# 8-port serial console server, 1U, two mains feeds

**Who needs it**
- Network staff who must reach the serial consoles of switches, servers and power strips when the main network is down.

**Ports**
- Working face: 8 serial ports (RJ45, RS-232; two also RS-422/485), 2 copper LAN jacks (RJ45), 2 SFP slots, 1 local console port (RJ45), 2 USB-A, a sign of the unit's state and of each feed, and a one-line identity label.
- Opposite face: 2 C14 mains inlets whose cords can be secured, 6 USB-A, SD card, sensor port (RJ45), 4 digital inputs on a plug-in terminal of 3.5 mm pitch.
- All eight USB ports may draw 0.5 A at once.
- A latched patch plug holds a 50 N tug.

**Rack**
- IEC 60297, one unit: pitch 44.45 mm, body at most 43.65 mm high, 450 mm between posts, 482.6 mm overall width, M6 fixings 465.1 mm across and 31.75 mm apart.
- Either face can sit at the posts. Held at that end only, with 10 N of cables on the far face, the unit sags less than 1 mm.
- At most 270 mm deep without cables, and 3.6 kg.
- One person swaps the whole unit with a screwdriver.

**Running**
- 100 to 240 V. Full load continues when one feed or one supply fails.
- Five years round the clock without a planned visit.
- Rack air of -10 to 60 °C, also when packed between equally warm units.
- Dry indoor use, IP20; vent holes at most 5 mm across.

**Standards**
- IEC 62368-1, with 0.1 ohm at most from inlet earth to any case metal.
- EN 55032 class A.

**Business**
- 4,000 units a year.
- Factory cost at most 300 dollars.

The designer's answer:

## What the brief loads onto the box

**Heat.** Eight USB ports at 0.5 A and 5 V take 20 W. With the electronics and supply losses I budget 39 W from the mains, so 19 W stays in the case. The fan for packed racks adds 1 W to both while it runs.

**Weight.** The unit hangs from one end. At the 3.6 kg limit, with its centre 120 mm from the posts and 10 N of cables at 240 mm, the moment is 35.3 × 120 + 10 × 240 = 6,640 N·mm, or 3,320 at each side.

**Room.** The tallest socket, a console jack over two USB ports, reaches 39.1 mm. That uses nearly all of one rack unit.

## Choices that shape the layout

| Question | Taken | Alternative | Why it loses |
|---|---|---|---|
| Loss of a supply | two 90 W supplies inside | one supply behind two inlets | its failure stops the unit |
| Place of supplies | side by side | end to end, front to back | 75 mm of board strip plus 2 × 101.6 is 278 mm, over 270 before any inlet |
| Cooling in a free rack | still air | fan | a wearing part in a five-year run |
| Electronics | one L-shaped board | a board at each face | needs a second board and a link between them |
| Rear wall | loose panel | both walls bent from the pan | sockets span 241.6 mm; only 238 lies between the walls |
| Case sheet | 1.0 mm steel | 1.5 mm steel | adds about 1.1 kg and breaks the mass limit |

## Fitting two supplies behind the ports

The board runs the full width for the first 75 mm, then continues to the rear on one side only. The supplies stand in the corner it leaves. The depth adds up as 75 board, 11.2 gap, 101.6 supply, 15.7 for bending leads, and 36.5 for the inlet and its insulated receptacles: 240 mm.

Each supply feeds the board through its own fuse and diode, so a dead one can't drag down the other. The board draws 33 W, or 34 W with the fan, well under 90 W. They are fixed, because the brief swaps the unit whole.

Each supply's underside is 5 mm above the steel floor. Solder tails use some of that, so a 0.5 mm insulating film lies beneath.

## Getting heat out in a free rack

The skin measures 0.267 m². At 11 W/m²K, 19 W warms it by 19 / (0.267 × 11) = 6.5 K. I allow another 5 K from skin to inner air, an estimate to be tested. In 60 °C air the inside is then about 72 °C.

Soft pads lead heat into the floor from the supplies and from under the processor, network chip and 5 V converter. The processor also has a finned sink. Four side vents use 4.5 mm holes and are 51% open.

## Getting heat out in a packed rack

Between equally warm units only the sides and ends cool. In still air that means 19 / (0.0585 × 11) = 30 K, plus 5 K, or 95 °C inside when the rack is at 60 °C. The supplies are rated for half load at 80 °C, so still air would do only up to about 45 °C.

A fan therefore blows rack air in through a ring of twelve 4.5 mm holes in the rear panel, and the air leaves by the side vents. With the fan's own 1 W, 20 W must go. At 17 K above the rack, 0.7 l/s carries 0.7 × 1.06 × 17 = 12.6 W, and the sides and ends shed (17 - 5) × 0.0585 × 11 = 7.7 W. The inside is then at about 77 °C. The fan gives 2 l/s in free air, so it may lose nearly two thirds to the holes and the case.

It is 30 mm square, because only 33.8 mm lies between the board and the panel's lip. It starts at 65 °C inside, which a free rack reaches only in air of about 53 °C. Blowing inwards keeps it in rack air, below its own limit of 70 °C.

## Hanging from either end

Each side wall has M4 nuts at 31, 120 and 209 mm from the port face. An ear uses the middle row and one end row, so it fits at either end. It is symmetrical about mid-height, so one shape serves left and right, and its window leaves the vent open.

The two rack screws of an ear share the moment: 3,320 / 31.75 = 105 N each. The lever from slot to ear leg is 13.55 mm. Half the flange, 21.7 × 2 mm, then sees 105 × 13.55 / 14.5 = 98 MPa, against 140 MPa yield. A 1.5 mm ear would reach about 180 MPa.

## Closing and earthing the case

The pan forms floor, sides and port wall. The black cover slides over it with 0.3 mm of play on each side. Flush M3 screws leave the top clear for the next unit.

Earthing doesn't rely on case screws. Each inlet has its own stud on the rear panel; one lead bonds that panel to the pan and another the pan to the cover. Only the ears are earthed through their M4 screws, so their countersinks and nut threads must stay free of paint. For emissions, dimples every 25 mm bridge the side seams, and spring fingers on most socket shields touch their openings.

## Pieces and how they are made

At 4,000 a year the large sheets don't justify dies. The 8,000 ears do: I estimate 1.3 dollars each, against 1.9 by laser and brake.

| Piece | Material | Process | What it asks of the shape |
|---|---|---|---|
| Pan, rear panel, cover | galvanised steel DX51D, 1.0 mm | turret punch, press brake, powder coat | one thickness and bend radius; masked seams |
| Ears | steel DC01, 2.0 mm | progressive die, tumble, powder coat | one shape, rounded corners |
| Main board | FR4, 1.6 mm, six layers | laminate, place, solder | screws near sockets |
| Heat sink | aluminium 6063-T6 | extrude, saw, drill, tumble, anodise | one section |
| Insulators | flame-retardant polycarbonate | steel-rule die | rounded corners, wide webs |
| Label | polyester | steel-rule die | plain outline |

Sockets, supplies, inlets, the fan, lamps, chips and fasteners are bought in catalogue sizes. The eight serial jacks come as one 2 × 4 block.

## Putting it together

1. Clinch nuts, standoffs and studs into pan and panel, then paint.
2. Solder the board, press in the SFP cage, and add the heat sink and pads.
3. Lower the board 17 mm behind its place, which clears the pan's 14 mm lip. Slide it forward and screw it down.
4. Fit films, pads and supplies.
5. Push the rear panel, with its inlets and fan, over the rear sockets and screw it from below.
6. Connect the leads, bond and close the cover, test, then add ears and label.

## Check against the brief

- **Ports:** met by count and position. RS-232, RS-422/485 and the 50 N plug tug: to be tested.
- **State, feeds and label:** met with three lamps and a one-line label.
- **USB, 0.5 A at all eight:** to be tested.
- **Height:** to be tested on bent cases. It is 43.52 mm painted at nominal size, so only 0.13 mm remains for bending error. If the press brake can't hold that, pan, panel and cover must be drawn lower, closer to the console socket.
- **Width and fixings:** met, 482.6 mm over the ears, slots 465.1 and 31.75 mm apart, and about 439 mm between the posts.
- **Depth:** met, 244.3 mm from lamp tip to inlet flange.
- **Mass:** met, 3.2 kg, of which the sheet is 0.29 m² × 7.85 kg/m² = 2.3 kg.
- **Either face at the posts:** met, with ear nuts 31 and 120 mm from either end and 98 MPa in the ear against 140.
- **Sag:** to be tested. Each half-flange bends 0.029 mm, so the far end drops 2 × 0.029 / 31.75 × 240 = 0.44 mm; screw slip, case flex and the bending of the ear's leg up to its first screws, 31 mm back, come on top and must be worked out. If they exceed the 0.56 mm left, the ears must be thicker.
- **Whole-unit swap:** met, four rack screws.
- **Cords secured:** met, a tie bridge beside each inlet.
- **100 to 240 V:** met by rating, 100 to 240 V for the supplies and 250 V for the inlets.
- **One feed or supply lost:** to be tested; each supply is rated for the whole load.
- **Five years without a visit:** to be tested. There is no filter; the clock's coin cell, the supplies' capacitors in air of up to 77 °C and the life of the fan for packed racks need checking against 43,800 hours.
- **-10 to 60 °C in free air:** to be tested, including the processor.
- **60 °C when packed:** to be tested at full USB load. By the sum above the fan holds the inside at about 77 °C, against 80 °C for the supplies; its flow in the closed case and the processor's temperature need measuring. The fan adds cost, noise and a wearing part. If it stops, the state lamp is to show it, and the limit falls to about 45 °C. That would miss the brief, so the fan must be shown to last the five years in 60 °C air, or a second one added.
- **Vent holes:** met, 4.5 mm. **IP20:** to be tested; there is no water seal.
- **Safety, earth resistance and emissions:** to be tested.
- **Cost:** not costed. Punched sheet without large dies, die-made ears, one board and catalogue sockets serve it, but prices for all pieces and assembly must still be summed against the 300 dollars.

The board isn't ready to order: its memory buses and the fan's tracks and switch are still to be laid, and the large chips need their final ball maps.

design.py (build123d, millimetres) builds the pieces and their assembly, and ends with product, the parts list, where each made piece names the folder of its shop programs. Its other words: bodies: what moves as one, the first standing still; joins: how the copies of a body hold; flexible: thin and springy; cables: drawn only; order: each copy with the way it comes from, and how far; show: about six seconds of the product at work; yearly: how many are made in a year; spec: the ratings, loads, sizes and flows of such a product; tools: tool points with their payload.

FILE: design.py
"""Eight-port serial console server, 1U, with two mains supplies."""
from types import SimpleNamespace as Sizes

from build123d import *


# Case: y = 0 is the port face, z = 0 the underside
W, D, H = 434, 240, 43.4  # under the 43.65 of 1U when painted
T, R, CORNER = 1.0, 0.8, 2  # sheet, inside bend radius, free corners
PLAY, SEAM = 0.3, 0.6  # between cover and pan, before paint; between corner tab and side wall
PAN_W, PAN_H = W - 2 * (T + PLAY), H - T
FLAT_X, WALL_TOP = PAN_W / 2 - R - T, PAN_H - R - T  # where the bends begin
LIP = 14  # lips and corner tabs of both end walls
SCREW_X, SCREW_Y = [125.5 * (i - 1.5) for i in range(4)], 7
NUT = {3: (4.2, 6.3, 1.5), 4: (5.4, 7.9, 2)}  # self-clinching nuts: hole, body, height
CSK_M3, CSK_M4 = (5.6, 4.2), (7.5, 5.5)  # countersinks: mouth, hole
VENT_Y, VENT_SIZE, REAR_VENT_X = (66, D - 66), (53, 27), -5  # vents, clear of the ears at either end
VENT_D, VENT_PITCH, VENT_COUNT = 4.5, (10.4, 6), (5, 4)  # two such grids, staggered: 51% open
VENT_GRIDS = [(s * VENT_PITCH[0] / 4, s * VENT_PITCH[1] / 4) for s in (-1, 1)]
GRIP = 0.04  # overlap of springy pins, walls and receptacles, which really give several times as much
DIMPLE, DIMPLE_Z, DIMPLE_Y = (2, PLAY + GRIP), 38, range(20, D, 25)  # contacts across the side seams
LABEL, LABEL_CORNER, LABEL_AT = (50.8, 6.35, 0.1), 0.5, (-6, 37.6)

# Ears: rack 19 1U (IEC 60297); they fit either end of the case
RACK_W, RACK_HOLES, RACK_PITCH, RACK_SLOT = 482.6, 465.1, 31.75, (10, 7)
EAR_T, EAR_R, EAR_L = 2, 2, 146
EAR_W, SLOT_X = (RACK_W - W) / 2, (RACK_HOLES - W) / 2
EAR_Y, EAR_Z, EAR_CLEAR = (31, D / 2), (-9.5, 9.5), 5  # screws, from the ear's face and middle

# Board and what stands on the floor
STANDOFF, STANDOFF_D, BOARD_T, BOARD_HOLE = 6, 5.4, 1.6, 3.5
BOARD_TOP = STANDOFF + BOARD_T
BOARD_X, BOARD_EDGE, BOARD_STEP, BOARD_CORNER = 212.2, 1.5, (15, 75), 1
BOARD_OUTLINE = [(-BOARD_X, BOARD_EDGE), (BOARD_X, BOARD_EDGE), (BOARD_X, BOARD_STEP[1]), BOARD_STEP,
                 (BOARD_STEP[0], D - BOARD_EDGE), (-BOARD_X, D - BOARD_EDGE)]
BOARD_SLIDE = 17  # the board goes in from so far behind; no standoff lies in the way of a solder tail
BOARD_SCREWS = [(-172, 70), (-84, 20), (60, 20), (200, 20), (112, 68), (-206, 118), (-70, 105), (8, 105),
                (-198, 218), (-110, 208), (-16, 218)]
SPACER_D, SPACER_PILOT, SPACER_HOLE = 6, (4.2, 1.4), 4.4  # under the LAN and console jacks, screwed from below
CPU_AT, CPU, TAPE_T, PHY_AT, BUCK_AT = (-100, 150), (17, 17, 1.5), 0.25, (-200, 80), (-45, 194)
SINK, SINK_BASE, FIN, FINS = (35, 35, 18), (53, 2.5), 1.4, 7
SINK_PINS, PIN_D, PIN_HOLE, PIN_SPRING = [(-22, -12), (22, 12)], 3, 3.2, (5, 4, 6)
BOARD_PAD, SUPPLY_PAD = (30, 30), (36, 80)  # gap pads lead heat into the floor; drawn as squeezed
BOARD_PADS = [CPU_AT, (PHY_AT[0] + 5, PHY_AT[1]), BUCK_AT]
FEED_X, PSU_Y, DC_Y = (70, 155), 137, 65
PSU, PSU_HOLES = (50.8, 101.6, 1.6), (44.45, 95.25)  # the usual 2 x 4 inch open frame
PSU_DC, PSU_AC, PLUG, PLUG_PITCH, PLUG_HOLE = -44, 44, (8.5, 8.5, 16), 3.96, 1.7
FILM, FILM_HOLE, FILM_CORNER = (62, 112, 0.5), STANDOFF_D + 1, 3  # adhesive-backed
PSU_SCREWS = [(x + i * PSU_HOLES[0] / 2, PSU_Y + j * PSU_HOLES[1] / 2) for x in FEED_X for i in (-1, 1) for j in (-1, 1)]

# Earth: each inlet has its own stud in the rear panel; leads bond panel to pan, and pan to cover
STUD_D, STUD_L, STUD_Z, BOND_X, BOND_Y = 4, 12, 14, 200, (190, 165)
STUD_X = [*[x + 28 for x in FEED_X], BOND_X]
WASHER_T, LUG_T, LUG_L = 0.5, 0.8, 14

# Sockets: x as seen from outside their wall, heights from the underside of the case
SILL, FOOT, PROUD, SHIELD = 7.4, 8, 0.8, 0.25
LEG, LEG_HOLE, LEG_IN = (1.2, 3), 1.5, 7  # shield legs
JACK, JACK_PITCH, CONTACT_PITCH = (11.9, 6.8), 13.97, 1.02  # RJ45 jack (IEC 60603-7)
LATCH, LATCH_NECK, CATCH, JACK_DEEP, NOSE_DEEP = (6.3, 1.5), (4.06, 2.9), 2.4, 8.8, 11.2
LENS, LENS_X = (2.8, 1.5, 2), 5.2
USB, USB_DEEP, USB_TONGUE = (12.5, 5.1), 9, (11.1, 1.84)  # USB-A socket
USB_Z, USB_LEGS, USB_LEG_HOLE = (12.2, 20.7), (10.33, 16.01), 2.3  # the usual twin: legs on 13.14 x 5.68
SFP, SFP_DEEP, SFP_Z = (14, 8.95), 48.8, (13.15, 28.6)  # SFP cage (INF-8074)
SFP_NOSE, SFP_NOSE_Y, SFP_SLOT, SFP_CARD = (11.2, 9.2, 5.4), 38.4, (9.4, 6, 1.3), 2.75
SFP_LEGS = (11.6, 21.6, 31.6, 34.4, 39.1, 41.6, 44.1), (16.6, 26.6, 34.4, 36.6, 39.1, 44.1, 46.6)  # left and right wall
SFP_LEG_HOLE, SFP_PEGS, SFP_PEG_HOLE = 1.05, [(-4.8, 42.5), (4.8, 42.5)], 1.55


def socket(x, w, top, deep, window, jacks=(), usb=(), lens=None, fingers=(), legs=None, hole=LEG_HOLE):
    """window: width and top of its opening; jacks: x, z and turn (0: latch up); lens: height over a jack's middle."""
    legs = [(side * (w - SHIELD) / 2, y) for side, ys in zip((-1, 1), legs or [(LEG_IN, deep - LEG_IN)] * 2) for y in ys]
    return Sizes(x=x, w=w, top=top, deep=deep, window=window, jacks=jacks, usb=usb, lens=lens, fingers=fingers, legs=legs, hole=hole)


LAN = socket(-202.5, 17, 35, 28, (18, 36), [(0, 27.6, 0), (0, 15.5, 180)], lens=5.3, fingers=(-5, 5))
CAGE = socket(-184, 14.5, 33.3, 54, (15.2, 34), fingers=(-4, 0, 4), legs=SFP_LEGS, hole=SFP_LEG_HOLE)
CAGE.legs += [(x, CAGE.deep - SHIELD / 2) for x in (-3, 3)]
CONSOLE = socket(-164.7, 18.6, 39.1, 28, (19.5, 39.5), [(0, 31, 0)], USB_Z)
SERIAL = socket(-123.2, 59, 33.5, 28, (60.2, 34.5),
                [((i - 1.5) * JACK_PITCH, z, turn) for i in range(4) for z, turn in ((26.7, 0), (14.9, 180))],
                lens=4.8, fingers=(-JACK_PITCH, 0, JACK_PITCH))
LAMP_X, LAMP_Z, LAMP_D, LAMP_HOLE, LAMP_HOLDER = 209.1, (20.6, 15.5, 10.4), 3, 3.8, (4.6, 10, 15.6)

# Sockets of the rear panel
TWIN_X = (130, 153, 176)
TWIN = socket(0, 13.4, 24.2, 17.5, (14.4, 24.8), usb=USB_Z, fingers=(-3.5, 3.5), legs=[USB_LEGS] * 2, hole=USB_LEG_HOLE)
SENSOR = socket(100, 16, 21.5, 22, (17, 22.1), [(0, 15, 180)], fingers=(-4, 4))
CARD_X, CARD_SLOT, CARD, CARD_Z = 68, (27, 25, 3), (24.2, 2.2), 9.2  # SD card
PEG_AT, PEG_HOLE = (CARD_X + 9.5, 24.2), 1.6
TERMINAL_X, TERMINAL, TERMINAL_PITCH = 36, (19, 9.2, 7.2), 3.5
INLET_Z, INLET_HOLE, INLET_FLANGE, INLET_DEEP = 22, (27.5, 20), (30.5, 23, 3), 17
C14, C14_DEEP, C14_PIN, C14_PINS = (24.25, 16.3), 17.5, (2, 4), [(-7, -2), (7, -2), (0, 2)]  # C14 (IEC 60320)
TAB, RECEPTACLE, RECEPTACLE_Y = (0.8, 4.8, 7), (4.2, 7.5, 19), INLET_DEEP + 0.5  # quick-connect 4.8 (IEC 61210)
TIE, TIE_X = (16, 4, 2.5), 27  # bridge for a cord tie beside each inlet
FAN, FAN_BORE, FAN_PITCH, FAN_Z = (30, 30, 10), 28.5, 24, 24  # over the board, at the rear vent; blows inwards
FAN_SCREWS = [(s * FAN_PITCH / 2, s * FAN_PITCH / 2) for s in (-1, 1)]  # two opposite corners
FAN_PLUG, FAN_PLUG_AT = (10, 5, 8), (-8, 208)


def window(x, w, top):
    return x, (top + SILL) / 2, w, top - SILL


def inside(seats, under):
    """Places for nuts on the inner face of the sheet that lies so far under the seats."""
    return [seat * Pos(0, 0, -under - T) * Rot(180, 0, 0) for seat in seats]


PORT_WINDOWS = [window(s.x, *s.window) for s in (LAN, CAGE, CONSOLE, SERIAL)]
REAR_WINDOWS = [*[window(x, *TWIN.window) for x in TWIN_X], window(SENSOR.x, *SENSOR.window), (CARD_X, CARD_Z, 28, 5),
                (TERMINAL_X, BOARD_TOP + TERMINAL[2] / 2, TERMINAL[0] + 1, TERMINAL[2] + 1),
                *[(-x, INLET_Z, *INLET_HOLE) for x in FEED_X]]

# Places. A screw's seat lies on the outer face, with its z pointing out.
REAR = Pos(0, D, 0) * Rot(0, 0, 180)
UPRIGHT = Rot(90, 0, 0)
LID_SEATS = [Pos(x, SCREW_Y, H) for x in SCREW_X]
TAB_SEATS = [Pos(s * W / 2, SCREW_Y, H / 2) * Rot(0, s * 90, 0) for s in (-1, 1)]
FLOOR_SEATS = [Pos(x, SCREW_Y, 0) * Rot(180, 0, 0) for x in SCREW_X]
SPACERS = [(s.x, SCREW_Y) for s in (LAN, CONSOLE)]
SPACER_SEATS = [Pos(*at) * Rot(180, 0, 0) for at in SPACERS]
PANEL_STUDS = [Pos(x, D, STUD_Z) * UPRIGHT for x in STUD_X]
PAN_STUDS = [Pos(BOND_X, y) * Rot(0, 0, turn) for y, turn in zip(BOND_Y, (0, 180))]
COVER_STUD = Pos(BOND_X, BOND_Y[1], H - T) * Rot(180, 0, 0)
STUDS = [*PANEL_STUDS, *PAN_STUDS, COVER_STUD]
DIMPLES = [Pos(s * PAN_W / 2, y, DIMPLE_Z) * Rot(0, s * 90, 0) for s in (-1, 1) for y in DIMPLE_Y]
COVER_SEATS = [end * seat for end in (Pos(), REAR) for seat in LID_SEATS + TAB_SEATS]
SIDE_Y = (EAR_Y[0], EAR_Y[1], D - EAR_Y[0])
SIDE_SEATS = [Pos(s * W / 2, y, H / 2 + z) * Rot(0, s * 90, 0) for s in (-1, 1) for y in SIDE_Y for z in EAR_Z]
WALL_NUTS = inside(LID_SEATS, T) + inside(TAB_SEATS, T + PLAY)
PANEL_NUTS, EAR_NUTS = WALL_NUTS + inside(FLOOR_SEATS, T), inside(SIDE_SEATS, T + PLAY)
EAR_SEATS = [Pos(EAR_T, y, z) * Rot(0, 90, 0) for y in EAR_Y for z in EAR_Z]
EARS = [Pos(W / 2, D, H / 2) * Rot(180, 0, 0), Pos(-W / 2, D, H / 2) * Rot(0, 0, 180)]
INLETS = [REAR * Pos(-x, 0, INLET_Z) for x in FEED_X]
TWINS = [REAR * Pos(x, -PROUD, 0) for x in TWIN_X]
LAN_AT, CAGE_AT, CONSOLE_AT, SERIAL_AT = [Pos(s.x, -PROUD, 0) for s in (LAN, CAGE, CONSOLE, SERIAL)]
SENSOR_AT = REAR * Pos(SENSOR.x, -PROUD, 0)
FAN_AT = Pos(-REAR_VENT_X, D, FAN_Z) * UPRIGHT  # on the panel's outer face, z pointing in
SOCKETS = [(LAN, LAN_AT), (CAGE, CAGE_AT), (CONSOLE, CONSOLE_AT), (SERIAL, SERIAL_AT), (SENSOR, SENSOR_AT),
           *[(TWIN, at) for at in TWINS]]
UP, DOWN = (Align.CENTER, Align.CENTER, Align.MIN), (Align.CENTER, Align.CENTER, Align.MAX)
BACK, BACK_UP = (Align.CENTER, Align.MIN, Align.CENTER), (Align.CENTER, Align.MIN, Align.MIN)


def bent(*corners, t=T, r=R):
    """Section of a bent sheet, from the corners of its outer face, anticlockwise."""
    with BuildSketch() as section:
        with BuildLine():
            FilletPolyline(*corners, radius=r + t)
            offset(amount=t, side=Side.LEFT)
        make_face()
    return section.sketch


def nut_holes(nuts, d):
    with Locations(*nuts):
        Cylinder(NUT[d][0] / 2, T, align=DOWN, mode=Mode.SUBTRACT)


def countersinks(seats, size, t=T):
    with Locations(*seats):
        CounterSinkHole(size[1] / 2, size[0] / 2, depth=t, counter_sink_angle=90)


def vents(*places):
    with BuildSketch() as holes:
        with Locations(*places), Locations(*VENT_GRIDS), GridLocations(*VENT_PITCH, *VENT_COUNT):
            Circle(VENT_D / 2)
    return holes.sketch


def end_wall(bottom, flange, windows):
    """A wall with its top lip, bottom flange, corner tabs and windows."""
    with BuildPart() as wall:
        with BuildSketch(Plane.YZ):
            add(bent((LIP, PAN_H), (0, PAN_H), (0, bottom), (flange, bottom)))
        extrude(amount=FLAT_X, both=True)
        with BuildSketch(Plane.XY.offset(bottom + R + T)):
            add(bent((-PAN_W / 2, LIP), (-PAN_W / 2, 0), (PAN_W / 2, 0), (PAN_W / 2, LIP)))
        extrude(amount=WALL_TOP - bottom - R - T)
        with BuildSketch(Plane.XZ):
            for x, z, w, h in windows:
                with Locations((x, z)):
                    Rectangle(w, h)
        extrude(amount=-T, mode=Mode.SUBTRACT)
    return wall.part


def make_base_pan():
    with BuildPart() as pan:
        add(end_wall(0, D, PORT_WINDOWS))
        with BuildSketch(Plane.XZ.offset(-D / 2)):
            add(bent((-PAN_W / 2, WALL_TOP), (-PAN_W / 2, 0), (PAN_W / 2, 0), (PAN_W / 2, WALL_TOP)))
        extrude(amount=D / 2 - LIP - SEAM, both=True)
        with BuildSketch(Plane.XZ):
            with Locations(*[(LAMP_X, z) for z in LAMP_Z]):
                Circle(LAMP_HOLE / 2)
        extrude(amount=-T, mode=Mode.SUBTRACT)
        with Locations(*[(0, y, H / 2) for y in VENT_Y]):
            Box(W, *VENT_SIZE, mode=Mode.SUBTRACT)
        with Locations(*BOARD_SCREWS, *PSU_SCREWS):
            Cylinder(STANDOFF_D / 2, T, align=UP, mode=Mode.SUBTRACT)
        with Locations(*PAN_STUDS):
            Cylinder(STUD_D / 2, T, align=UP, mode=Mode.SUBTRACT)
        for under, mode in ((0, Mode.ADD), (T, Mode.SUBTRACT)):
            with Locations(*[at * Pos(0, 0, -under) for at in DIMPLES]):
                Cone(DIMPLE[0] / 2 + DIMPLE[1], DIMPLE[0] / 2, DIMPLE[1], align=UP, mode=mode)
        nut_holes(WALL_NUTS, 3)
        nut_holes(EAR_NUTS, 4)
        countersinks([REAR * seat for seat in FLOOR_SEATS] + SPACER_SEATS, CSK_M3)
    return pan.part


def make_rear_panel():
    length, width, rise = TIE
    with BuildPart() as panel:
        add(end_wall(T, LIP, REAR_WINDOWS))
        nut_holes(PANEL_NUTS, 3)
        with BuildSketch(Plane.XZ):
            with Locations((REAR_VENT_X, FAN_Z)), PolarLocations((FAN_BORE - VENT_D) / 2, 12):
                Circle(VENT_D / 2)
            with Locations(*[(REAR_VENT_X - x, FAN_Z + z) for x, z in FAN_SCREWS]):
                Circle(BOARD_HOLE / 2)
            with Locations(*[(-x, STUD_Z) for x in STUD_X]):
                Circle(STUD_D / 2)
        extrude(amount=-T, mode=Mode.SUBTRACT)
        for x in FEED_X:
            with BuildSketch(Plane.YZ.offset(TIE_X - x)):
                with Locations(Pos(T, INLET_Z) * Rot(0, 0, 90)):
                    Trapezoid(length + 2 * T, rise + T, 45, align=(Align.CENTER, Align.MIN))
            extrude(amount=width / 2, both=True)
            with BuildSketch(Plane.YZ.offset(TIE_X - x)):
                with Locations(Pos(T, INLET_Z) * Rot(0, 0, 90)):
                    Trapezoid(length - T, rise, 45, align=(Align.CENTER, Align.MIN))
            extrude(amount=width / 2, both=True, mode=Mode.SUBTRACT)
    return panel.part


def make_cover():
    with BuildPart() as cover:
        with BuildSketch(Plane.XZ):
            add(bent((W / 2, 0), (W / 2, H), (-W / 2, H), (-W / 2, 0)))
        extrude(amount=-D)
        fillet(cover.edges().filter_by(Axis.X).group_by(Axis.Z)[0], CORNER)
        with BuildSketch(Plane.YZ):
            add(vents(*[(y, H / 2) for y in VENT_Y]))
        extrude(amount=W / 2, both=True, mode=Mode.SUBTRACT)
        with Locations(*SIDE_SEATS):
            Hole(EAR_CLEAR / 2, T)
        countersinks(COVER_SEATS, CSK_M3)
    return cover.part


def make_rack_ear():
    with BuildPart() as ear:
        with BuildSketch():
            add(bent((0, EAR_L), (0, 0), (EAR_W, 0), t=EAR_T, r=EAR_R))
        extrude(amount=H / 2, both=True)
        fillet(ear.edges().filter_by(Axis.Y).group_by(Axis.X)[-1] + ear.edges().filter_by(Axis.X).group_by(Axis.Y)[-1], CORNER)
        with BuildSketch(Plane.XZ):
            with Locations((SLOT_X, -RACK_PITCH / 2), (SLOT_X, RACK_PITCH / 2)):
                SlotOverall(*RACK_SLOT)
        extrude(amount=-EAR_T, mode=Mode.SUBTRACT)
        with BuildSketch(Plane.YZ):  # leaves the side vent open
            with Locations((VENT_Y[0], 0)):
                RectangleRounded(*VENT_SIZE, CORNER)
        extrude(amount=EAR_T, mode=Mode.SUBTRACT)
        countersinks(EAR_SEATS, CSK_M4, EAR_T)
    return ear.part


def make_main_board():
    with BuildPart() as board:
        with BuildSketch() as outline:
            Polygon(*BOARD_OUTLINE, align=None)
            fillet(outline.vertices(), BOARD_CORNER)
            for at, holes, d in ((Pos(), BOARD_SCREWS, BOARD_HOLE), (Pos(), SPACERS, SPACER_HOLE), (Pos(CPU_AT), SINK_PINS, PIN_HOLE),
                                 (CAGE_AT, SFP_PEGS, SFP_PEG_HOLE), (REAR, [PEG_AT], PEG_HOLE), *[(at, s.legs, s.hole) for s, at in SOCKETS]):
                with Locations(at), Locations(*holes):
                    Circle(d / 2, mode=Mode.SUBTRACT)
            with Locations(*[(x, DC_Y) for x in FEED_X]), GridLocations(PLUG_PITCH, 0, 2, 1):
                Circle(PLUG_HOLE / 2, mode=Mode.SUBTRACT)
        extrude(amount=BOARD_T)
    return board.part


def make_heat_sink():
    with BuildPart() as sink:
        with BuildSketch(Plane.XZ) as section:
            Rectangle(*SINK_BASE, align=(Align.CENTER, Align.MIN))
            with GridLocations((SINK[0] - FIN) / (FINS - 1), 0, FINS, 1):
                Rectangle(FIN, SINK[2], align=(Align.CENTER, Align.MIN))
            fillet(section.vertices(), 0.5)
        extrude(amount=SINK[1] / 2, both=True)
        with Locations(*SINK_PINS):
            Hole(PIN_HOLE / 2)
    return sink.part


def make_insulator():
    with BuildPart() as film:
        with BuildSketch():
            RectangleRounded(*FILM[:2], FILM_CORNER)
            with GridLocations(*PSU_HOLES, 2, 2):
                Circle(FILM_HOLE / 2, mode=Mode.SUBTRACT)
        extrude(amount=FILM[2])
    return film.part


def make_label():
    with BuildPart() as label:
        with BuildSketch():
            RectangleRounded(*LABEL[:2], LABEL_CORNER)
        extrude(amount=LABEL[2])
    return label.part


# Bought sockets: the mouth is at y = 0. Of their contacts only the RJ45 wires are drawn

def jack_places(s):
    return [Pos(x, 0, z) * Rot(0, turn, 0) for x, z, turn in s.jacks]


def lens_places(s):
    return [at * Pos(x, 0, s.lens) for at in jack_places(s) for x in (-LENS_X, LENS_X) if s.lens]


def block(s, inset=0, mode=Mode.ADD):
    """A socket's outline; it stands clear of the window's sill and of the board's tracks."""
    with Locations((0, inset, FOOT)):
        Box(s.w - 2 * inset, s.deep - 2 * inset, s.top - inset - FOOT, align=BACK_UP, mode=mode)


def pocket(places, w, h, deep, start=0, up=0, mode=Mode.SUBTRACT):
    if places:
        with Locations(*[at * Pos(0, start, up) for at in places]):
            Box(w, deep - start, h, align=BACK, mode=mode)


def make_housing(s):
    jacks, usb = jack_places(s), [Pos(0, 0, z) for z in s.usb]
    with BuildPart() as housing:
        block(s, SHIELD)
        pocket(jacks, *JACK, JACK_DEEP)
        pocket(jacks, LATCH[0], JACK[1] + LATCH[1], NOSE_DEEP, up=LATCH[1] / 2)
        pocket(jacks, *LATCH_NECK, CATCH, up=(JACK[1] + LATCH_NECK[1]) / 2)
        pocket(jacks, LATCH[0], LATCH_NECK[1], NOSE_DEEP, CATCH, (JACK[1] + LATCH_NECK[1]) / 2)
        pocket(lens_places(s), *LENS)
        pocket(usb, *USB, USB_DEEP)
        pocket(usb, *USB_TONGUE, USB_DEEP, 0.6, 1.1, Mode.ADD)
        if jacks:
            add(make_contacts(s), mode=Mode.SUBTRACT)
    return housing.part

def legs_and_fingers(s):
    with Locations(*[(x, y, BOARD_TOP) for x, y in s.legs]):
        Box(SHIELD, s.hole + 0.4, FOOT - BOARD_TOP, align=UP)  # shoulders, on the legs' own pads
        Box(SHIELD, s.hole + GRIP if s is CAGE else LEG[0], LEG[1], align=DOWN)
        if s is CAGE:  # the eye lets a pressed-in pin spring together
            Box(SHIELD, s.hole / 2, BOARD_T + 0.4, align=DOWN, mode=Mode.SUBTRACT)
    for x in s.fingers:  # springs, drawn solid and as the window's top presses them down
        with BuildSketch(Plane.YZ.offset(x)) as finger:
            Polygon((0, s.top), (6, s.top), (PROUD + T, s.window[1]), (PROUD, s.window[1]), align=None)
        extrude(finger.sketch, amount=1, both=True)


def make_shield(s):
    jacks, usb = jack_places(s), [Pos(0, 0, z) for z in s.usb]
    with BuildPart() as shield:
        block(s)
        block(s, SHIELD, Mode.SUBTRACT)
        pocket(jacks, JACK[0] + 0.5, JACK[1] + 0.4, SHIELD)
        pocket(jacks, LATCH[0] + 0.4, 2 * LATCH[1], SHIELD, up=JACK[1] / 2 + 0.2)
        pocket(jacks, LATCH_NECK[0] + 0.4, 2 * LATCH_NECK[1], SHIELD, up=JACK[1] / 2 + 0.3)
        pocket(lens_places(s), LENS[0] + 0.2, LENS[1] + 0.3, SHIELD)
        pocket([at * Pos(x * (JACK[0] + 0.3) / 2, 0, 0) for at in jacks for x in (-1, 1)], 0.3, 2.4, SHIELD, mode=Mode.ADD)  # earth tabs
        pocket(usb, USB[0] + 0.3, USB[1], SHIELD)
        pocket([at * Pos(x, 0, -USB[1] / 2) for at in usb for x in (-3, 3)], 1.5, 1.2, SHIELD, mode=Mode.ADD)  # plug springs
        if s is SERIAL:  # bead between the rows
            pocket([Pos(0, 0, (s.jacks[0][1] + s.jacks[1][1]) / 2)], s.w - 3, 0.5, 0, -0.2, mode=Mode.ADD)
        legs_and_fingers(s)
    return shield.part

def make_contacts(s):
    floor, root, tip = -JACK[1] / 2, -JACK[1] / 2 - 1.5, JACK_DEEP - 0.2
    with BuildPart() as wire:
        with BuildSketch(Plane.YZ):
            Polygon((1.2, floor), (1.2, root), (2, root), (2, floor), (tip, -0.9), (tip, -0.6), align=None)
        extrude(amount=0.2, both=True)
    with BuildPart() as contacts:
        with Locations(*jack_places(s)), GridLocations(CONTACT_PITCH, 0, 8, 1):
            add(wire.part)
    return contacts.part


def make_lenses(s):
    with BuildPart() as lenses:
        pocket(lens_places(s), *LENS, mode=Mode.ADD)
    return lenses.part


SFP_PORTS = [Pos(0, 0, SFP_Z[0]) * Rot(0, 180, 0), Pos(0, 0, SFP_Z[1])]  # the latches face each other
SFP_MIDDLE, SFP_WEB = sum(SFP_Z) / 2, SFP_Z[1] - SFP_Z[0] - SFP[1] - 2 * SHIELD


def make_sfp_cage():
    floor, finger = -(SFP[1] + SHIELD) / 2, (CAGE.window[0] - CAGE.w) / 2
    with BuildPart() as cage:
        block(CAGE)
        pocket(SFP_PORTS, *SFP, SFP_DEEP)
        pocket([Pos(0, 0, SFP_MIDDLE)], SFP[0], SFP_WEB, CAGE.deep - SHIELD, SHIELD)
        pocket([Pos(0, 0, FOOT)], SFP_NOSE[0], 2 * (SFP_Z[1] + 1 - FOOT), CAGE.deep - SHIELD, SFP_NOSE_Y)  # open under the connector
        pocket([at * Pos(x, 0, floor) for at in SFP_PORTS for x in (-2.7, 2.7)], 0.5, 2, 12)  # latch tab, with its eye
        pocket(SFP_PORTS, 5, 1, SHIELD, up=floor - 0.7)
        pocket(SFP_PORTS, 2.9, 1, 5.2, 2.3, floor)
        with BuildSketch(Plane.XZ):  # arrow openings
            for x, turn in ((-4.8, 180), (-1.9, 0), (1.9, 180), (4.8, 0)):
                with Locations((x, SFP_MIDDLE)):
                    Triangle(a=2.1, b=2.7, c=2.7, rotation=turn, align=Align.CENTER)
        extrude(amount=-SHIELD, mode=Mode.SUBTRACT)
        legs_and_fingers(CAGE)
        pocket([Pos(x * (CAGE.w + finger) / 2, 0, SFP_MIDDLE + 4 * i) for x in (-1, 1) for i in (-2.5, -1.5, -0.5, 0.5, 1.5, 2.5)],
               finger, 2.2, 5, 0.3, mode=Mode.ADD)  # side fingers
    return cage.part


def make_sfp_connector():
    floor = -SFP[1] / 2
    with BuildPart() as connector:
        pocket([Pos(0, 0, SFP_MIDDLE)], SFP[0] - 1, SFP_WEB - 2, SFP_NOSE_Y, SHIELD, mode=Mode.ADD)  # spacer between the ports
        pocket([Pos(0, 0, SFP_MIDDLE)], SFP_NOSE[0], SFP_WEB + 2 * SHIELD, CAGE.deep - SHIELD, SFP_NOSE_Y, mode=Mode.ADD)
        pocket(SFP_PORTS, SFP_NOSE[0], SFP_NOSE[2], SFP_NOSE_Y + SFP_NOSE[1], SFP_NOSE_Y, floor + SFP_NOSE[2] / 2, Mode.ADD)
        pocket(SFP_PORTS, SFP_SLOT[0], SFP_SLOT[2], SFP_NOSE_Y + SFP_SLOT[1], SFP_NOSE_Y, floor + SFP_CARD)
        for start, top in ((SFP_DEEP, SFP_MIDDLE), (SFP_NOSE_Y, SFP_Z[0] + floor)):  # back, and foot over the pin field
            pocket([Pos(0, 0, (FOOT + top) / 2)], SFP_NOSE[0], top - FOOT, CAGE.deep - SHIELD, start, mode=Mode.ADD)
        with Locations(*[(x, y, SFP_Z[0] + floor) for x, y in SFP_PEGS]):
            Cylinder(SFP_PEG_HOLE / 2 - 0.05, LEG[1], align=DOWN)
    return connector.part


def make_lamp_holder():
    with BuildPart() as holder:
        with Locations((0, BOARD_EDGE, BOARD_TOP)):
            Box(*LAMP_HOLDER, align=BACK_UP)
        with Locations(*[Pos(0, 4, z) * UPRIGHT for z in LAMP_Z]):
            Cylinder(LAMP_D / 2, 4, align=UP, mode=Mode.SUBTRACT)
    return holder.part


def make_lamp():
    with BuildPart() as lamp:
        Cylinder(LAMP_D / 2, 5.3, align=UP)
        fillet(lamp.edges().sort_by(Axis.Z)[-1], 1.4)
    return lamp.part


def make_card_slot():
    with BuildPart() as slot:
        Box(*CARD_SLOT, align=BACK_UP)
        pocket([Pos(0, 0, CARD_Z - BOARD_TOP)], *CARD, CARD_SLOT[1] - 2)
    return slot.part


def make_input_terminal():
    middle = Pos(0, 0, TERMINAL[2] / 2)
    with BuildPart() as terminal:
        Box(*TERMINAL, align=BACK_UP)
        pocket([middle], TERMINAL[0] - 1.5, TERMINAL[2] - 2, 7)
        pocket([middle * Pos(i * TERMINAL_PITCH, 0, 0) for i in range(-2, 3)], 0.8, 0.8, 7, 1, mode=Mode.ADD)
    return terminal.part


def make_inlet():
    face = -INLET_FLANGE[2]
    with BuildPart() as inlet:
        pocket([Pos()], *INLET_FLANGE[:2], 0, face, mode=Mode.ADD)
        pocket([Pos()], INLET_HOLE[0] - 0.2, INLET_HOLE[1] - 0.2, INLET_DEEP, mode=Mode.ADD)
        with BuildSketch():  # barbs behind the panel
            for s in (-1, 1):
                Polygon(*[(s * (INLET_HOLE[0] / 2 + x), y) for x, y in ((-0.1, T), (0.5, T), (-0.1, 7))][::s], align=None)
        extrude(amount=4, both=True)
        with BuildSketch(Plane.XZ.offset(-face)) as recess:
            Rectangle(*C14)
            chamfer(recess.vertices().group_by(Axis.Y)[-1], 4.5)
        extrude(amount=-C14_DEEP, mode=Mode.SUBTRACT)
        pocket([Pos(x, 0, z) for x, z in C14_PINS], *C14_PIN, INLET_DEEP)
    return inlet.part


def make_inlet_pins():  # earth leads by 3; each ends in a tab
    floor = C14_DEEP - INLET_FLANGE[2]
    with BuildPart() as pins:
        for (x, z), length in zip(C14_PINS, (12, 12, 15)):
            pocket([Pos(x, 0, z)], *C14_PIN, INLET_DEEP, floor - length, mode=Mode.ADD)
            pocket([Pos(x, INLET_DEEP, z)], *TAB, mode=Mode.ADD)
    return pins.part


def make_receptacle():
    with BuildPart() as receptacle:
        pocket([Pos()], *RECEPTACLE, mode=Mode.ADD)
        pocket([Pos()], TAB[0] - GRIP, *TAB[1:])
    return receptacle.part


def make_power_supply():
    with BuildPart() as psu:
        Box(*PSU, align=UP)
        with GridLocations(*PSU_HOLES, 2, 2):
            Hole(BOARD_HOLE / 2)
        with Locations((0, 0, PSU[2])):
            for x, y, size in ((0, -8, (26, 24, 22)), (-21, 0, (3, 60, 24)), (21, -12, (3, 40, 24)), (-8, 27, (16, 12, 17)),
                               (0, PSU_DC, PLUG), (0, PSU_AC, (PLUG[0] + PLUG_PITCH, *PLUG[1:]))):
                with Locations((x, y)):  # transformer, two sinks, choke, output and mains plugs
                    Box(*size, align=UP)
            for x, y, d in ((13, 22, 18), (-8, -29, 10), (8, -29, 10)):
                with Locations((x, y)):  # capacitors
                    Cylinder(d / 2, 20, align=UP)
    return psu.part


def make_fan():
    """From the panel inwards; the rotor is drawn in one with the frame."""
    with BuildPart() as fan:
        Box(*FAN, align=UP)
        Cylinder(FAN_BORE / 2, FAN[2], align=UP, mode=Mode.SUBTRACT)
        with GridLocations(FAN_PITCH, FAN_PITCH, 2, 2):
            Hole(1.6)
        with Locations((0, 0, 0.5)):
            Cylinder(8, FAN[2] - 0.5, align=UP)
        with Locations((0, 0, FAN[2])):  # struts
            Box(FAN_BORE + 0.5, 2, 1.2, align=DOWN)
            Box(2, FAN_BORE + 0.5, 1.2, align=DOWN)
        with Locations((0, 0, 4.5)), PolarLocations(10.3, 5):
            Box(6.6, 0.8, 7, rotation=(40, 0, 0))
    return fan.part


def make_box(size):
    with BuildPart() as box:
        Box(*size, align=UP)
    return box.part


def make_ring(outside, bore, height):
    with BuildPart() as ring:
        Cylinder(outside / 2, height, align=UP)
        if bore:
            Hole(bore / 2)
    return ring.part


def make_spacer():
    with BuildPart() as spacer:
        Cylinder(SPACER_D / 2, STANDOFF - T, align=DOWN)
        Cylinder(SPACER_PILOT[0] / 2, SPACER_PILOT[1], align=UP)
        Hole(1.5)
    return spacer.part


def make_push_pin():
    """From the board's underside: a split barb below, the head over the spring."""
    head = BOARD_T + CPU[2] + TAPE_T + SINK_BASE[1] + PIN_SPRING[2]
    with BuildPart() as pin:
        Cone(1, PIN_HOLE / 2 + 0.4, 3, align=DOWN)
        Cylinder(PIN_D / 2, head, align=UP)
        Box(1, 5, 10, mode=Mode.SUBTRACT)
        with Locations((0, 0, head)):
            Cylinder(3, 1.5, align=UP)
    return pin.part


def make_weld_stud():
    with BuildPart() as stud:
        Cylinder(2.75, T, align=UP)
        Cylinder(STUD_D / 2, STUD_L, align=UP)
    return stud.part


def make_earth_lug():
    with BuildPart() as lug:
        Cylinder(4, LUG_T, align=UP)
        Box(4, LUG_L, LUG_T, align=BACK_UP)
        with Locations(Pos(0, LUG_L, 2) * UPRIGHT):
            Cylinder(2, 7, align=UP)
        Hole(2.15)
    return lug.part


def make_nut(d=STUD_D, flats=7, height=3.2):
    with BuildPart() as nut:
        with BuildSketch():
            RegularPolygon(flats / 2, 6, major_radius=False)
            Circle(d / 2, mode=Mode.SUBTRACT)
        extrude(amount=height)
    return nut.part


def make_clinch_nut(d):
    hole, body, height = NUT[d]
    with BuildPart() as nut:
        Cylinder(body / 2, height, align=UP)
        Cylinder(hole / 2, 0.9, align=DOWN)
        Hole(d / 2)
    return nut.part


def cross_recess(top, w, deep):
    for turn in (0, 90):
        with BuildSketch(Plane.XZ.rotated((0, 0, turn))) as slot:
            Polygon((-w / 2, top), (-0.4, top - deep), (0.4, top - deep), (w / 2, top), align=None)
        extrude(slot.sketch, amount=0.35, both=True, mode=Mode.SUBTRACT)


def make_flush_screw(d, length, head, cone, rim=0):
    with BuildPart() as screw:
        Cone(head / 2 - cone, head / 2, cone, align=DOWN)
        Cylinder(d / 2, length - rim, align=DOWN)
        if rim:
            Cylinder(head / 2, rim, align=UP)
        cross_recess(rim, d, 1.5)
    return screw.part


def make_pan_screw(length=6):
    with BuildPart() as screw:
        Cylinder(2.8, 2.4, align=UP)
        fillet(screw.edges().sort_by(Axis.Z)[-1], 1.2)
        Cylinder(1.5, length, align=DOWN)
        cross_recess(2.4, 3, 1.6)
    return screw.part


if __name__ == "__main__":
    ear, film, psu, inlet, pins = make_rack_ear(), make_insulator(), make_power_supply(), make_inlet(), make_inlet_pins()
    twin_housing, twin_shield, lamp, plug = make_housing(TWIN), make_shield(TWIN), make_lamp(), make_box(PLUG)
    case_screw = make_flush_screw(3, 4, CSK_M3[0], 0.8)  # the undercut head ends inside its own sheet
    ear_screw, pan_screw = make_flush_screw(4, 8, CSK_M4[0], 1.75, 0.45), make_pan_screw()
    standoff, stud, washer = make_ring(STANDOFF_D, 3, STANDOFF), make_ring(STUD_D, 0, STUD_L), make_ring(8, 4.3, WASHER_T)
    lug, nut, nut_m3, nut_m4, receptacle = make_earth_lug(), make_nut(), make_clinch_nut(3), make_clinch_nut(4), make_receptacle()
    spacer, push_pin, spring = make_spacer(), make_push_pin(), make_ring(*PIN_SPRING)
    fan_screw, fan_nut = make_pan_screw(16), make_nut(3, 5.5, 2.4)
    board_pad, supply_pad = make_box((*BOARD_PAD, STANDOFF - T)), make_box((*SUPPLY_PAD, STANDOFF - T - FILM[2]))
    on_chip = Pos(*CPU_AT, BOARD_TOP + CPU[2])
    assembly = Compound(children=[
        make_base_pan(),  # Base pan-1
        REAR * make_rear_panel(),  # Rear panel-1
        make_cover(),  # Cover-1
        *[at * ear for at in EARS],  # Rack ear
        Pos(LABEL_AT[0], 0, LABEL_AT[1]) * UPRIGHT * make_label(),  # Label-1
        Pos(0, 0, STANDOFF) * make_main_board(),  # Main board-1
        Pos(*CPU_AT, BOARD_TOP) * make_box(CPU),  # Processor-1
        on_chip * make_box((*CPU[:2], TAPE_T)),  # Thermal tape-1
        on_chip * Pos(0, 0, TAPE_T) * make_heat_sink(),  # Heat sink-1
        *[Pos(*CPU_AT, STANDOFF) * Pos(at) * push_pin for at in SINK_PINS],  # Push pin
        *[on_chip * Pos(*at, TAPE_T + SINK_BASE[1]) * spring for at in SINK_PINS],  # Push pin spring
        *[Pos(*at, T) * board_pad for at in BOARD_PADS],  # Board gap pad
        *[Pos(*at, STANDOFF) * spacer for at in SPACERS],  # Jack spacer
        SERIAL_AT * make_housing(SERIAL),  # Serial jack housing-1
        SERIAL_AT * make_shield(SERIAL),  # Serial jack shield-1
        SERIAL_AT * make_contacts(SERIAL),  # Serial jack contacts-1
        SERIAL_AT * make_lenses(SERIAL),  # Serial jack lenses-1
        LAN_AT * make_housing(LAN),  # LAN jack housing-1
        LAN_AT * make_shield(LAN),  # LAN jack shield-1
        LAN_AT * make_contacts(LAN),  # LAN jack contacts-1
        LAN_AT * make_lenses(LAN),  # LAN jack lenses-1
        CONSOLE_AT * make_housing(CONSOLE),  # Console jack housing-1
        CONSOLE_AT * make_shield(CONSOLE),  # Console jack shield-1
        CONSOLE_AT * make_contacts(CONSOLE),  # Console jack contacts-1
        SENSOR_AT * make_housing(SENSOR),  # Sensor jack housing-1
        SENSOR_AT * make_shield(SENSOR),  # Sensor jack shield-1
        SENSOR_AT * make_contacts(SENSOR),  # Sensor jack contacts-1
        *[at * twin_housing for at in TWINS],  # USB socket housing
        *[at * twin_shield for at in TWINS],  # USB socket shield
        CAGE_AT * make_sfp_cage(),  # SFP cage-1
        CAGE_AT * make_sfp_connector(),  # SFP connector-1
        Pos(LAMP_X, 0, 0) * make_lamp_holder(),  # Lamp holder-1
        Pos(LAMP_X, 4, LAMP_Z[0]) * UPRIGHT * lamp,  # Status LED-1
        *[Pos(LAMP_X, 4, z) * UPRIGHT * lamp for z in LAMP_Z[1:]],  # Power LED
        REAR * Pos(CARD_X, BOARD_EDGE, BOARD_TOP) * make_card_slot(),  # Card slot-1
        REAR * Pos(TERMINAL_X, 0, BOARD_TOP) * make_input_terminal(),  # Input terminal-1
        *[Pos(x, DC_Y, BOARD_TOP) * plug for x in FEED_X],  # DC connector
        *[Pos(x, PSU_Y, T) * film for x in FEED_X],  # Insulator
        *[Pos(x, PSU_Y, T + FILM[2]) * supply_pad for x in FEED_X],  # Supply gap pad
        *[Pos(x, PSU_Y, STANDOFF) * psu for x in FEED_X],  # Power supply
        *[at * inlet for at in INLETS],  # Inlet
        *[at * pins for at in INLETS],  # Inlet pins
        *[at * Pos(x, RECEPTACLE_Y, z) * receptacle for at in INLETS for x, z in C14_PINS],  # Tab receptacle
        FAN_AT * Pos(0, 0, T) * make_fan(),  # Fan-1
        Pos(*FAN_PLUG_AT, BOARD_TOP) * make_box(FAN_PLUG),  # Fan connector-1
        *[FAN_AT * Pos(*at, 0) * Rot(180, 0, 0) * fan_screw for at in FAN_SCREWS],  # Fan screw
        *[FAN_AT * Pos(*at, T + FAN[2]) * fan_nut for at in FAN_SCREWS],  # Fan nut
        *[at * nut_m3 for at in WALL_NUTS],  # Pan nut
        *[REAR * at * nut_m3 for at in PANEL_NUTS],  # Panel nut
        *[at * nut_m4 for at in EAR_NUTS],  # Ear nut
        *[Pos(*at) * standoff for at in BOARD_SCREWS + PSU_SCREWS],  # Standoff
        *[Pos(*at, BOARD_TOP) * pan_screw for at in BOARD_SCREWS],  # Board screw
        *[Pos(*at, STANDOFF + PSU[2]) * pan_screw for at in PSU_SCREWS],  # Supply screw
        *[at * stud for at in PANEL_STUDS + PAN_STUDS],  # Earth stud
        COVER_STUD * make_weld_stud(),  # Cover stud-1
        *[at * Pos(0, 0, z) * washer for z in (T, T + WASHER_T + LUG_T) for at in STUDS],  # Toothed washer
        *[at * Pos(0, 0, T + WASHER_T) * lug for at in STUDS],  # Earth lug
        *[at * Pos(0, 0, T + 2 * WASHER_T + LUG_T) * nut for at in STUDS],  # Earth nut
        *[at * case_screw for at in COVER_SEATS],  # Cover screw
        *[REAR * at * case_screw for at in FLOOR_SEATS],  # Panel screw
        *[at * case_screw for at in SPACER_SEATS],  # Spacer screw
        *[at * seat * ear_screw for at in EARS for seat in EAR_SEATS],  # Ear screw
    ])


def copies(name, first, last=None):
    return [f"{name}-{i}" for i in (range(first, last + 1) if last else range(1, first + 1))]


def put(names, way, travel=60):
    return {"put": names, "from": way, "travel": travel}


def tuck(names, *path):
    """Parts that go in under a lip or behind a wall."""
    return {"put": names, "path": [*path, [0, 0, 60]]}


def earthing(first, last, way):
    """Washer, lug, washer and nut go on each of these studs."""
    return [put(copies(name, first + skip, last + skip), way, 20)
            for name, skip in (("Toothed washer", 0), ("Earth lug", 0), ("Toothed washer", len(STUDS)), ("Earth nut", 0))]


def barrel(stud):
    """Where the wire leaves the lug on a stud."""
    return tuple((stud * Pos(0, LUG_L, T + WASHER_T + 2)).position)


def lead(colour, *points):
    return {"d": 2, "finish": f"{colour} plastic", "through": [["case", list(at), list(way)] for at, way in points]}

def leads(x, stud):
    """Live and neutral from an inlet to its supply, earth to its stud, 12 V and return to the board."""
    top, ac, tail = BOARD_TOP + PLUG[2], PSU_Y + PSU_AC, D - RECEPTACLE_Y - RECEPTACLE[2]
    tabs = [((x - px, tail, INLET_Z + pz), AHEAD) for px, pz in C14_PINS]
    return [*[lead(colour, tab, ((x + dx, ac + 7, top + 7), AHEAD), ((x + dx, ac, top), BELOW))
              for colour, tab, dx in (("brown", tabs[0], PLUG_PITCH), ("blue", tabs[1], -PLUG_PITCH))],
            lead("green", tabs[2], ((x + 8, tail - 5, 35), RIGHT), ((barrel(stud)[0], D - 20, 36), BEHIND), (barrel(stud), BELOW)),
            *[lead(colour, ((x + dx, PSU_Y + PSU_DC, top), ABOVE), ((x + dx, DC_Y, top), BELOW))
              for colour, dx in (("red", -PLUG_PITCH / 2), ("black", PLUG_PITCH / 2))]]


def thread(d, pitch, start, length, male=True):
    return [{"male": male, "d": d, "pitch": pitch, "from": [0, 0, -start], "to": [0, 0, -length]}]


STEEL, BLACK = "galvanised steel DX51D", "#2b2b2d paint"
PARTS = {"housing": ("black plastic", "PBT-GF30 V0"), "shield": ("nickel", "brass C260"),
         "contacts": ("gold", "phosphor bronze"), "lenses": ("#59625c plastic", "PC")}
UNITS = {"Serial jack": ("shielded RJ45 jack block 2 x 4 with LEDs", 4, 1),
         "LAN jack": ("shielded RJ45 jack 2 x 1 with gigabit magnetics and LEDs", 4, 1),
         "Console jack": ("shielded RJ45 jack over twin USB-A socket", 3, 1),
         "Sensor jack": ("shielded RJ45 jack", 3, 1), "USB socket": ("twin USB-A socket", 2, 3)}
CASE_SCREW = {"bought": "countersunk cross-recess screw M3x4, undercut head, thread lock", "finish": "blackened steel",
              "threads": thread(3, 0.5, 0.8, 4)}
LAMPS, SFP_UNIT, INLET_UNIT = "three-level LED indicator 3 mm, 2 V 10 mA", "SFP cage 2 x 1 with connector", "C14 inlet, snap-in, 250 V 10 A"
ABOVE, BELOW, AHEAD, BEHIND, LEFT, RIGHT = [0, 0, 1], [0, 0, -1], [0, -1, 0], [0, 1, 0], [-1, 0, 0], [1, 0, 0]
N_BOARD, N_PSU = len(BOARD_SCREWS), len(PSU_SCREWS)
FLOOR_POSTS = copies("Standoff", N_BOARD + N_PSU) + copies("Earth stud", 4, 5)
PUSH_PIN = "nylon push pin 3 mm with spring, 10 free, 6 N at 6"
FAN_LEAD = lead("black", ((FAN_PLUG_AT[0], D - T - FAN[2], FAN_Z), AHEAD), ((FAN_PLUG_AT[0], FAN_PLUG_AT[1] + 8, FAN_Z), AHEAD),
                ((*FAN_PLUG_AT, BOARD_TOP + FAN_PLUG[2]), BELOW))  # three thin wires, drawn as one
BONDS = [lead("green", (barrel(PANEL_STUDS[2]), ABOVE), ((BOND_X, D - 14, 35), AHEAD), ((BOND_X, D - 22, 18), BELOW), (barrel(PAN_STUDS[0]), AHEAD)),
         # 180 long: the cover stands on edge beside the pan while its nut is tightened
         lead("green", (barrel(PAN_STUDS[1]), AHEAD), ((BOND_X, 100, 6), AHEAD), ((BOND_X, 80, H / 2), ABOVE), ((BOND_X, 100, 37), BEHIND),
              (barrel(COVER_STUD), BEHIND))]

product = {
    "name": "8-port serial console server, 1U rack unit",
    "yearly": 4000,
    "pieces": {
        "Base pan": {"folder": "base_pan", "material": STEEL, "finish": "#b4b8bc paint"},
        "Rear panel": {"folder": "rear_panel", "material": STEEL, "finish": "#b4b8bc paint"},
        "Cover": {"folder": "cover", "material": STEEL, "finish": BLACK},
        "Rack ear": {"folder": "rack_ear", "material": "steel DC01", "finish": BLACK},
        "Label": {"folder": "label", "material": "PET", "finish": "white plastic"},
        # The large chips have generic ball maps, and the memory buses and the fan's tracks aren't laid
        "Main board": {"folder": "main_board", "material": "FR4", "finish": "green"},
        "Heat sink": {"folder": "heat_sink", "material": "aluminium 6063-T6", "finish": "black anodised aluminium"},
        "Insulator": {"folder": "insulator", "material": "PC V0", "finish": "black plastic"},
        "Processor": {"bought": "dual-core processor chip 667 MHz, BGA 400, 2.5 W", "finish": "black plastic", "grams": 1},
        "Thermal tape": {"bought": "adhesive thermal pad 17 x 17 x 0.25", "finish": "white plastic", "grams": 0.2},
        "Push pin": {"bought": PUSH_PIN, "finish": "black plastic", "material": "PA6", "flexible": True},
        "Push pin spring": {"bought": PUSH_PIN, "finish": "stainless steel", "grams": 0.2},
        "Board gap pad": {"bought": "soft thermal gap pad 30 x 30 x 6, 3 W/mK, one face tacky, one slick", "finish": "grey rubber",
                          "material": "silicone", "grams": 14},
        "Supply gap pad": {"bought": "soft thermal gap pad 36 x 80 x 5, 3 W/mK, insulating", "finish": "grey rubber",
                           "material": "silicone", "grams": 37},

        "Jack spacer": {"bought": "solder-in spacer M3 x 5", "finish": "tin", "material": "mild steel S235",
                        "threads": thread(3, 0.5, -SPACER_PILOT[1], STANDOFF - T, False)},
        **{f"{unit} {part}": {"bought": name, "finish": PARTS[part][0], "material": PARTS[part][1]}
           for unit, (name, parts, _) in UNITS.items() for part in list(PARTS)[:parts]},
        "SFP cage": {"bought": SFP_UNIT, "finish": "nickel", "material": "nickel silver"},
        "SFP connector": {"bought": SFP_UNIT, "finish": "black plastic", "material": "PBT-GF30 V0"},
        "Lamp holder": {"bought": LAMPS, "finish": "black plastic"},
        "Status LED": {"bought": LAMPS, "finish": "#c9c6b0 plastic"},
        "Power LED": {"bought": LAMPS, "finish": "#2f8f3f plastic"},
        "Card slot": {"bought": "SD card socket", "finish": "nickel", "grams": 3},
        "Input terminal": {"bought": "terminal header, 5 poles at 3.5", "finish": "green plastic", "grams": 2},
        # Headers and the leads' plugs are drawn as one block, here and on the supplies
        "DC connector": {"bought": "header with latching plug, 2 poles at 3.96, 7 A", "finish": "white plastic", "grams": 2},
        "Power supply": {"bought": "open-frame power supply 100-240 V to 12 V 90 W, 2 x 4 inch, for air of -40 to 85 C (half load at 80), "
                                   "with fuse and mating plugs", "finish": "#3c6b45 plastic", "grams": 100},
        "Inlet": {"bought": INLET_UNIT, "finish": "black plastic", "material": "PA6 V0"},
        "Inlet pins": {"bought": INLET_UNIT, "finish": "nickel", "material": "brass C260"},
        "Tab receptacle": {"bought": "insulated crimp receptacle for a tab 4.8 x 0.8", "finish": "red plastic", "grams": 0.7},
        "Fan": {"bought": "ball-bearing fan 30 x 30 x 10, 12 V 0.08 A, 2 l/s, with speed signal, for air of -10 to 70 C",
                "finish": "black plastic", "grams": 8},
        "Fan connector": {"bought": "surface-mount header with latching plug, 3 poles at 2", "finish": "white plastic", "grams": 1},
        "Fan screw": {"bought": "ISO7045 M3x16"},
        "Fan nut": {"bought": "ISO4032 M3"},
        "Pan nut": {"bought": "CLINCH M3"},
        "Panel nut": {"bought": "CLINCH M3"},
        "Ear nut": {"bought": "CLINCH M4"},
        "Standoff": {"bought": "self-clinching standoff M3 x 6, barrel 5.4", "finish": "zinc steel", "threads": thread(3, 0.5, -STANDOFF, 0, False)},
        "Board screw": {"bought": "ISO7045 M3x6"},
        "Supply screw": {"bought": "ISO7045 M3x6"},
        "Earth stud": {"bought": "STUD M4x12"},
        "Cover stud": {"bought": "weld stud ISO 13918 PT M4x12", "finish": "zinc steel", "material": "mild steel S235",
                       "threads": thread(4, 0.7, -STUD_L, -T)},
        "Toothed washer": {"bought": "toothed lock washer DIN 6798 A 4.3", "finish": "zinc steel"},  # drawn without teeth
        "Earth lug": {"bought": "crimp ring terminal M4", "finish": "tin", "material": "copper"},
        "Earth nut": {"bought": "ISO4032 M4"},
        "Cover screw": CASE_SCREW,
        "Panel screw": CASE_SCREW,
        "Spacer screw": CASE_SCREW,
        "Ear screw": {"bought": "countersunk cross-recess screw DIN 965 M4x8, thread lock", "finish": "blackened steel",
                      "threads": thread(4, 0.7, 1.75, 7.55)},
    },
    "bodies": {"case": ["Base pan-1"]},
    "joins": [
        # Nuts, standoffs and studs are clinched into the sheet before it is painted
        *[[copy, "Base pan-1", "press"] for copy in FLOOR_POSTS + copies("Pan nut", 6) + copies("Ear nut", 12)],
        *[[copy, "Rear panel-1", "press"] for copy in copies("Panel nut", 10) + copies("Earth stud", 3)],
        ["Cover stud-1", "Cover-1", "weld"],  # by capacitor discharge, which leaves the top unmarked
        *[[copy, "Base pan-1", "glue"] for copy in ["Label-1", *copies("Insulator", 2)]],
        *[[copy, "Rear panel-1", "snap"] for copy in copies("Inlet", 2)],
        # The receptacles and the cage's pins grip by their own springs
        *[[copy, f"Inlet pins-{i // 3 + 1}", "press"] for i, copy in enumerate(copies("Tab receptacle", 6))],
        ["SFP cage-1", "Main board-1", "press"],
        # Sockets, lamps and the processor are soldered by pins or balls that aren't drawn
        *[[copy, "Main board-1", "solder"] for unit, (_, _, n) in UNITS.items() for copy in copies(f"{unit} shield", n)],
        *[[copy, "Main board-1", "solder"] for copy in
          ["Processor-1", "Fan connector-1", "Lamp holder-1", "Card slot-1", "Input terminal-1", *copies("DC connector", 2), *copies("Jack spacer", 2)]],
        *[[copy, "Main board-1", "snap"] for copy in copies("Push pin", 2)],
        *[[copy, "Main board-1", "glue"] for copy in copies("Board gap pad", 3)],
        *[[f"Supply gap pad-{i}", f"Insulator-{i}", "glue"] for i in (1, 2)],
        *[[f"Serial jack {part}-1", "Serial jack housing-1", "press"] for part in ("contacts", "lenses")],  # as sold
        ["Thermal tape-1", "Processor-1", "glue"], ["Heat sink-1", "Thermal tape-1", "glue"],
    ],
    "cables": [cable for feed in zip(FEED_X, PANEL_STUDS) for cable in leads(*feed)] + BONDS + [FAN_LEAD],
    "order": [
        {"put": ["Base pan-1"]},
        put(FLOOR_POSTS, BELOW),
        tuck(copies("Pan nut", 4), [0, 0, -5], [0, 20, 0]),
        tuck(["Pan nut-5"], [5, 0, 0], [0, 20, 0]), tuck(["Pan nut-6"], [-5, 0, 0], [0, 20, 0]),
        tuck(copies("Ear nut", 6), [5, 0, 0]), tuck(copies("Ear nut", 7, 12), [-5, 0, 0]),
        {"group": "board", "steps": [
            {"put": ["Main board-1"]},
            put(copies("Jack spacer", 2), BELOW),
            put(["Processor-1", "Fan connector-1", "Card slot-1", "Input terminal-1", *copies("DC connector", 2)], ABOVE),
            *[put([f"{unit} {part}-{i + 1}" for part in list(PARTS)[:parts]], ABOVE)
              for unit, (_, parts, n) in UNITS.items() for i in range(n)],
            put(["Lamp holder-1", "Status LED-1", *copies("Power LED", 2)], ABOVE),
            put(["SFP cage-1", "SFP connector-1"], ABOVE),  # pressed in after all soldering
            put(["Thermal tape-1"], ABOVE), put(["Heat sink-1"], ABOVE),
            *[put([f"Push pin-{i}", f"Push pin spring-{i}"], ABOVE) for i in (1, 2)],
            put(copies("Board gap pad", 3), BELOW)]},
        tuck(["@board"], [0, BOARD_SLIDE, 0]),  # it glides on its spacers and the pads' slick faces
        put(copies("Board screw", N_BOARD), ABOVE), put(copies("Spacer screw", 2), BELOW),
        *[put(copies(name, n), ABOVE) for name, n in (("Insulator", 2), ("Supply gap pad", 2), ("Power supply", 2), ("Supply screw", N_PSU))],
        {"group": "rear", "steps": [
            {"put": ["Rear panel-1"]},
            tuck(copies("Panel nut", 4), [0, 0, -5], [0, -20, 0]), tuck(copies("Panel nut", 7, 10), [0, 0, 5], [0, -20, 0]),
            tuck(["Panel nut-5"], [-5, 0, 0], [0, -20, 0]), tuck(["Panel nut-6"], [5, 0, 0], [0, -20, 0]),
            put(copies("Earth stud", 3), BEHIND), *earthing(1, 3, AHEAD),
            *[put([f"Inlet-{i}", f"Inlet pins-{i}"], BEHIND) for i in (1, 2)],
            put(copies("Tab receptacle", 6), AHEAD),
            put(["Fan-1"], AHEAD), put(copies("Fan screw", 2), BEHIND), put(copies("Fan nut", 2), AHEAD)]},
        put(["@rear"], BEHIND),
        put(copies("Panel screw", 4), BELOW),
        *earthing(4, 5, ABOVE),
        # The leads come crimped to their lugs, receptacles and plugs, and are plugged in before the cover goes on
        {"group": "cover", "steps": [{"put": ["Cover-1"]}, put(["Cover stud-1"], BELOW), *earthing(6, 6, BELOW)]},
        put(["@cover"], ABOVE),
        put(copies("Cover screw", 4) + copies("Cover screw", 7, 10), ABOVE),
        put(["Cover screw-5", "Cover screw-12"], LEFT), put(["Cover screw-6", "Cover screw-11"], RIGHT),
        put(["Rack ear-1"], RIGHT), put(copies("Ear screw", 4), RIGHT),
        put(["Rack ear-2"], LEFT), put(copies("Ear screw", 5, 8), LEFT),
        put(["Label-1"], AHEAD),
    ],
    "show": [{"light": False, "seconds": 1.5}, {"light": True, "seconds": 4.5}],
    "spec": {  # watts: from the mains, with the fan on and 0.5 A drawn at all eight USB ports; either supply gives it alone
        "size": [RACK_W, None, H], "grams": 3200, "volts": 230, "watts": 40, "celsius": [-10, 60], "ambient": 60, "ip": 20,
        "mates": [["Rack ear-1", "rack 19 1U"], ["Serial jack housing-1", "RJ45 jack"], ["LAN jack housing-1", "RJ45 jack"],
                  ["Console jack housing-1", "RJ45 jack"], ["Sensor jack housing-1", "RJ45 jack"], ["SFP cage-1", "SFP cage"],
                  ["Inlet-1", "C14"], ["Inlet-2", "C14"], ["USB socket housing-1", "USB-A"], ["Card slot-1", "SD card"]],
        "swap": {"pull": BEHIND, "grip": "Rack ear-1", "tools": True},
    },
}
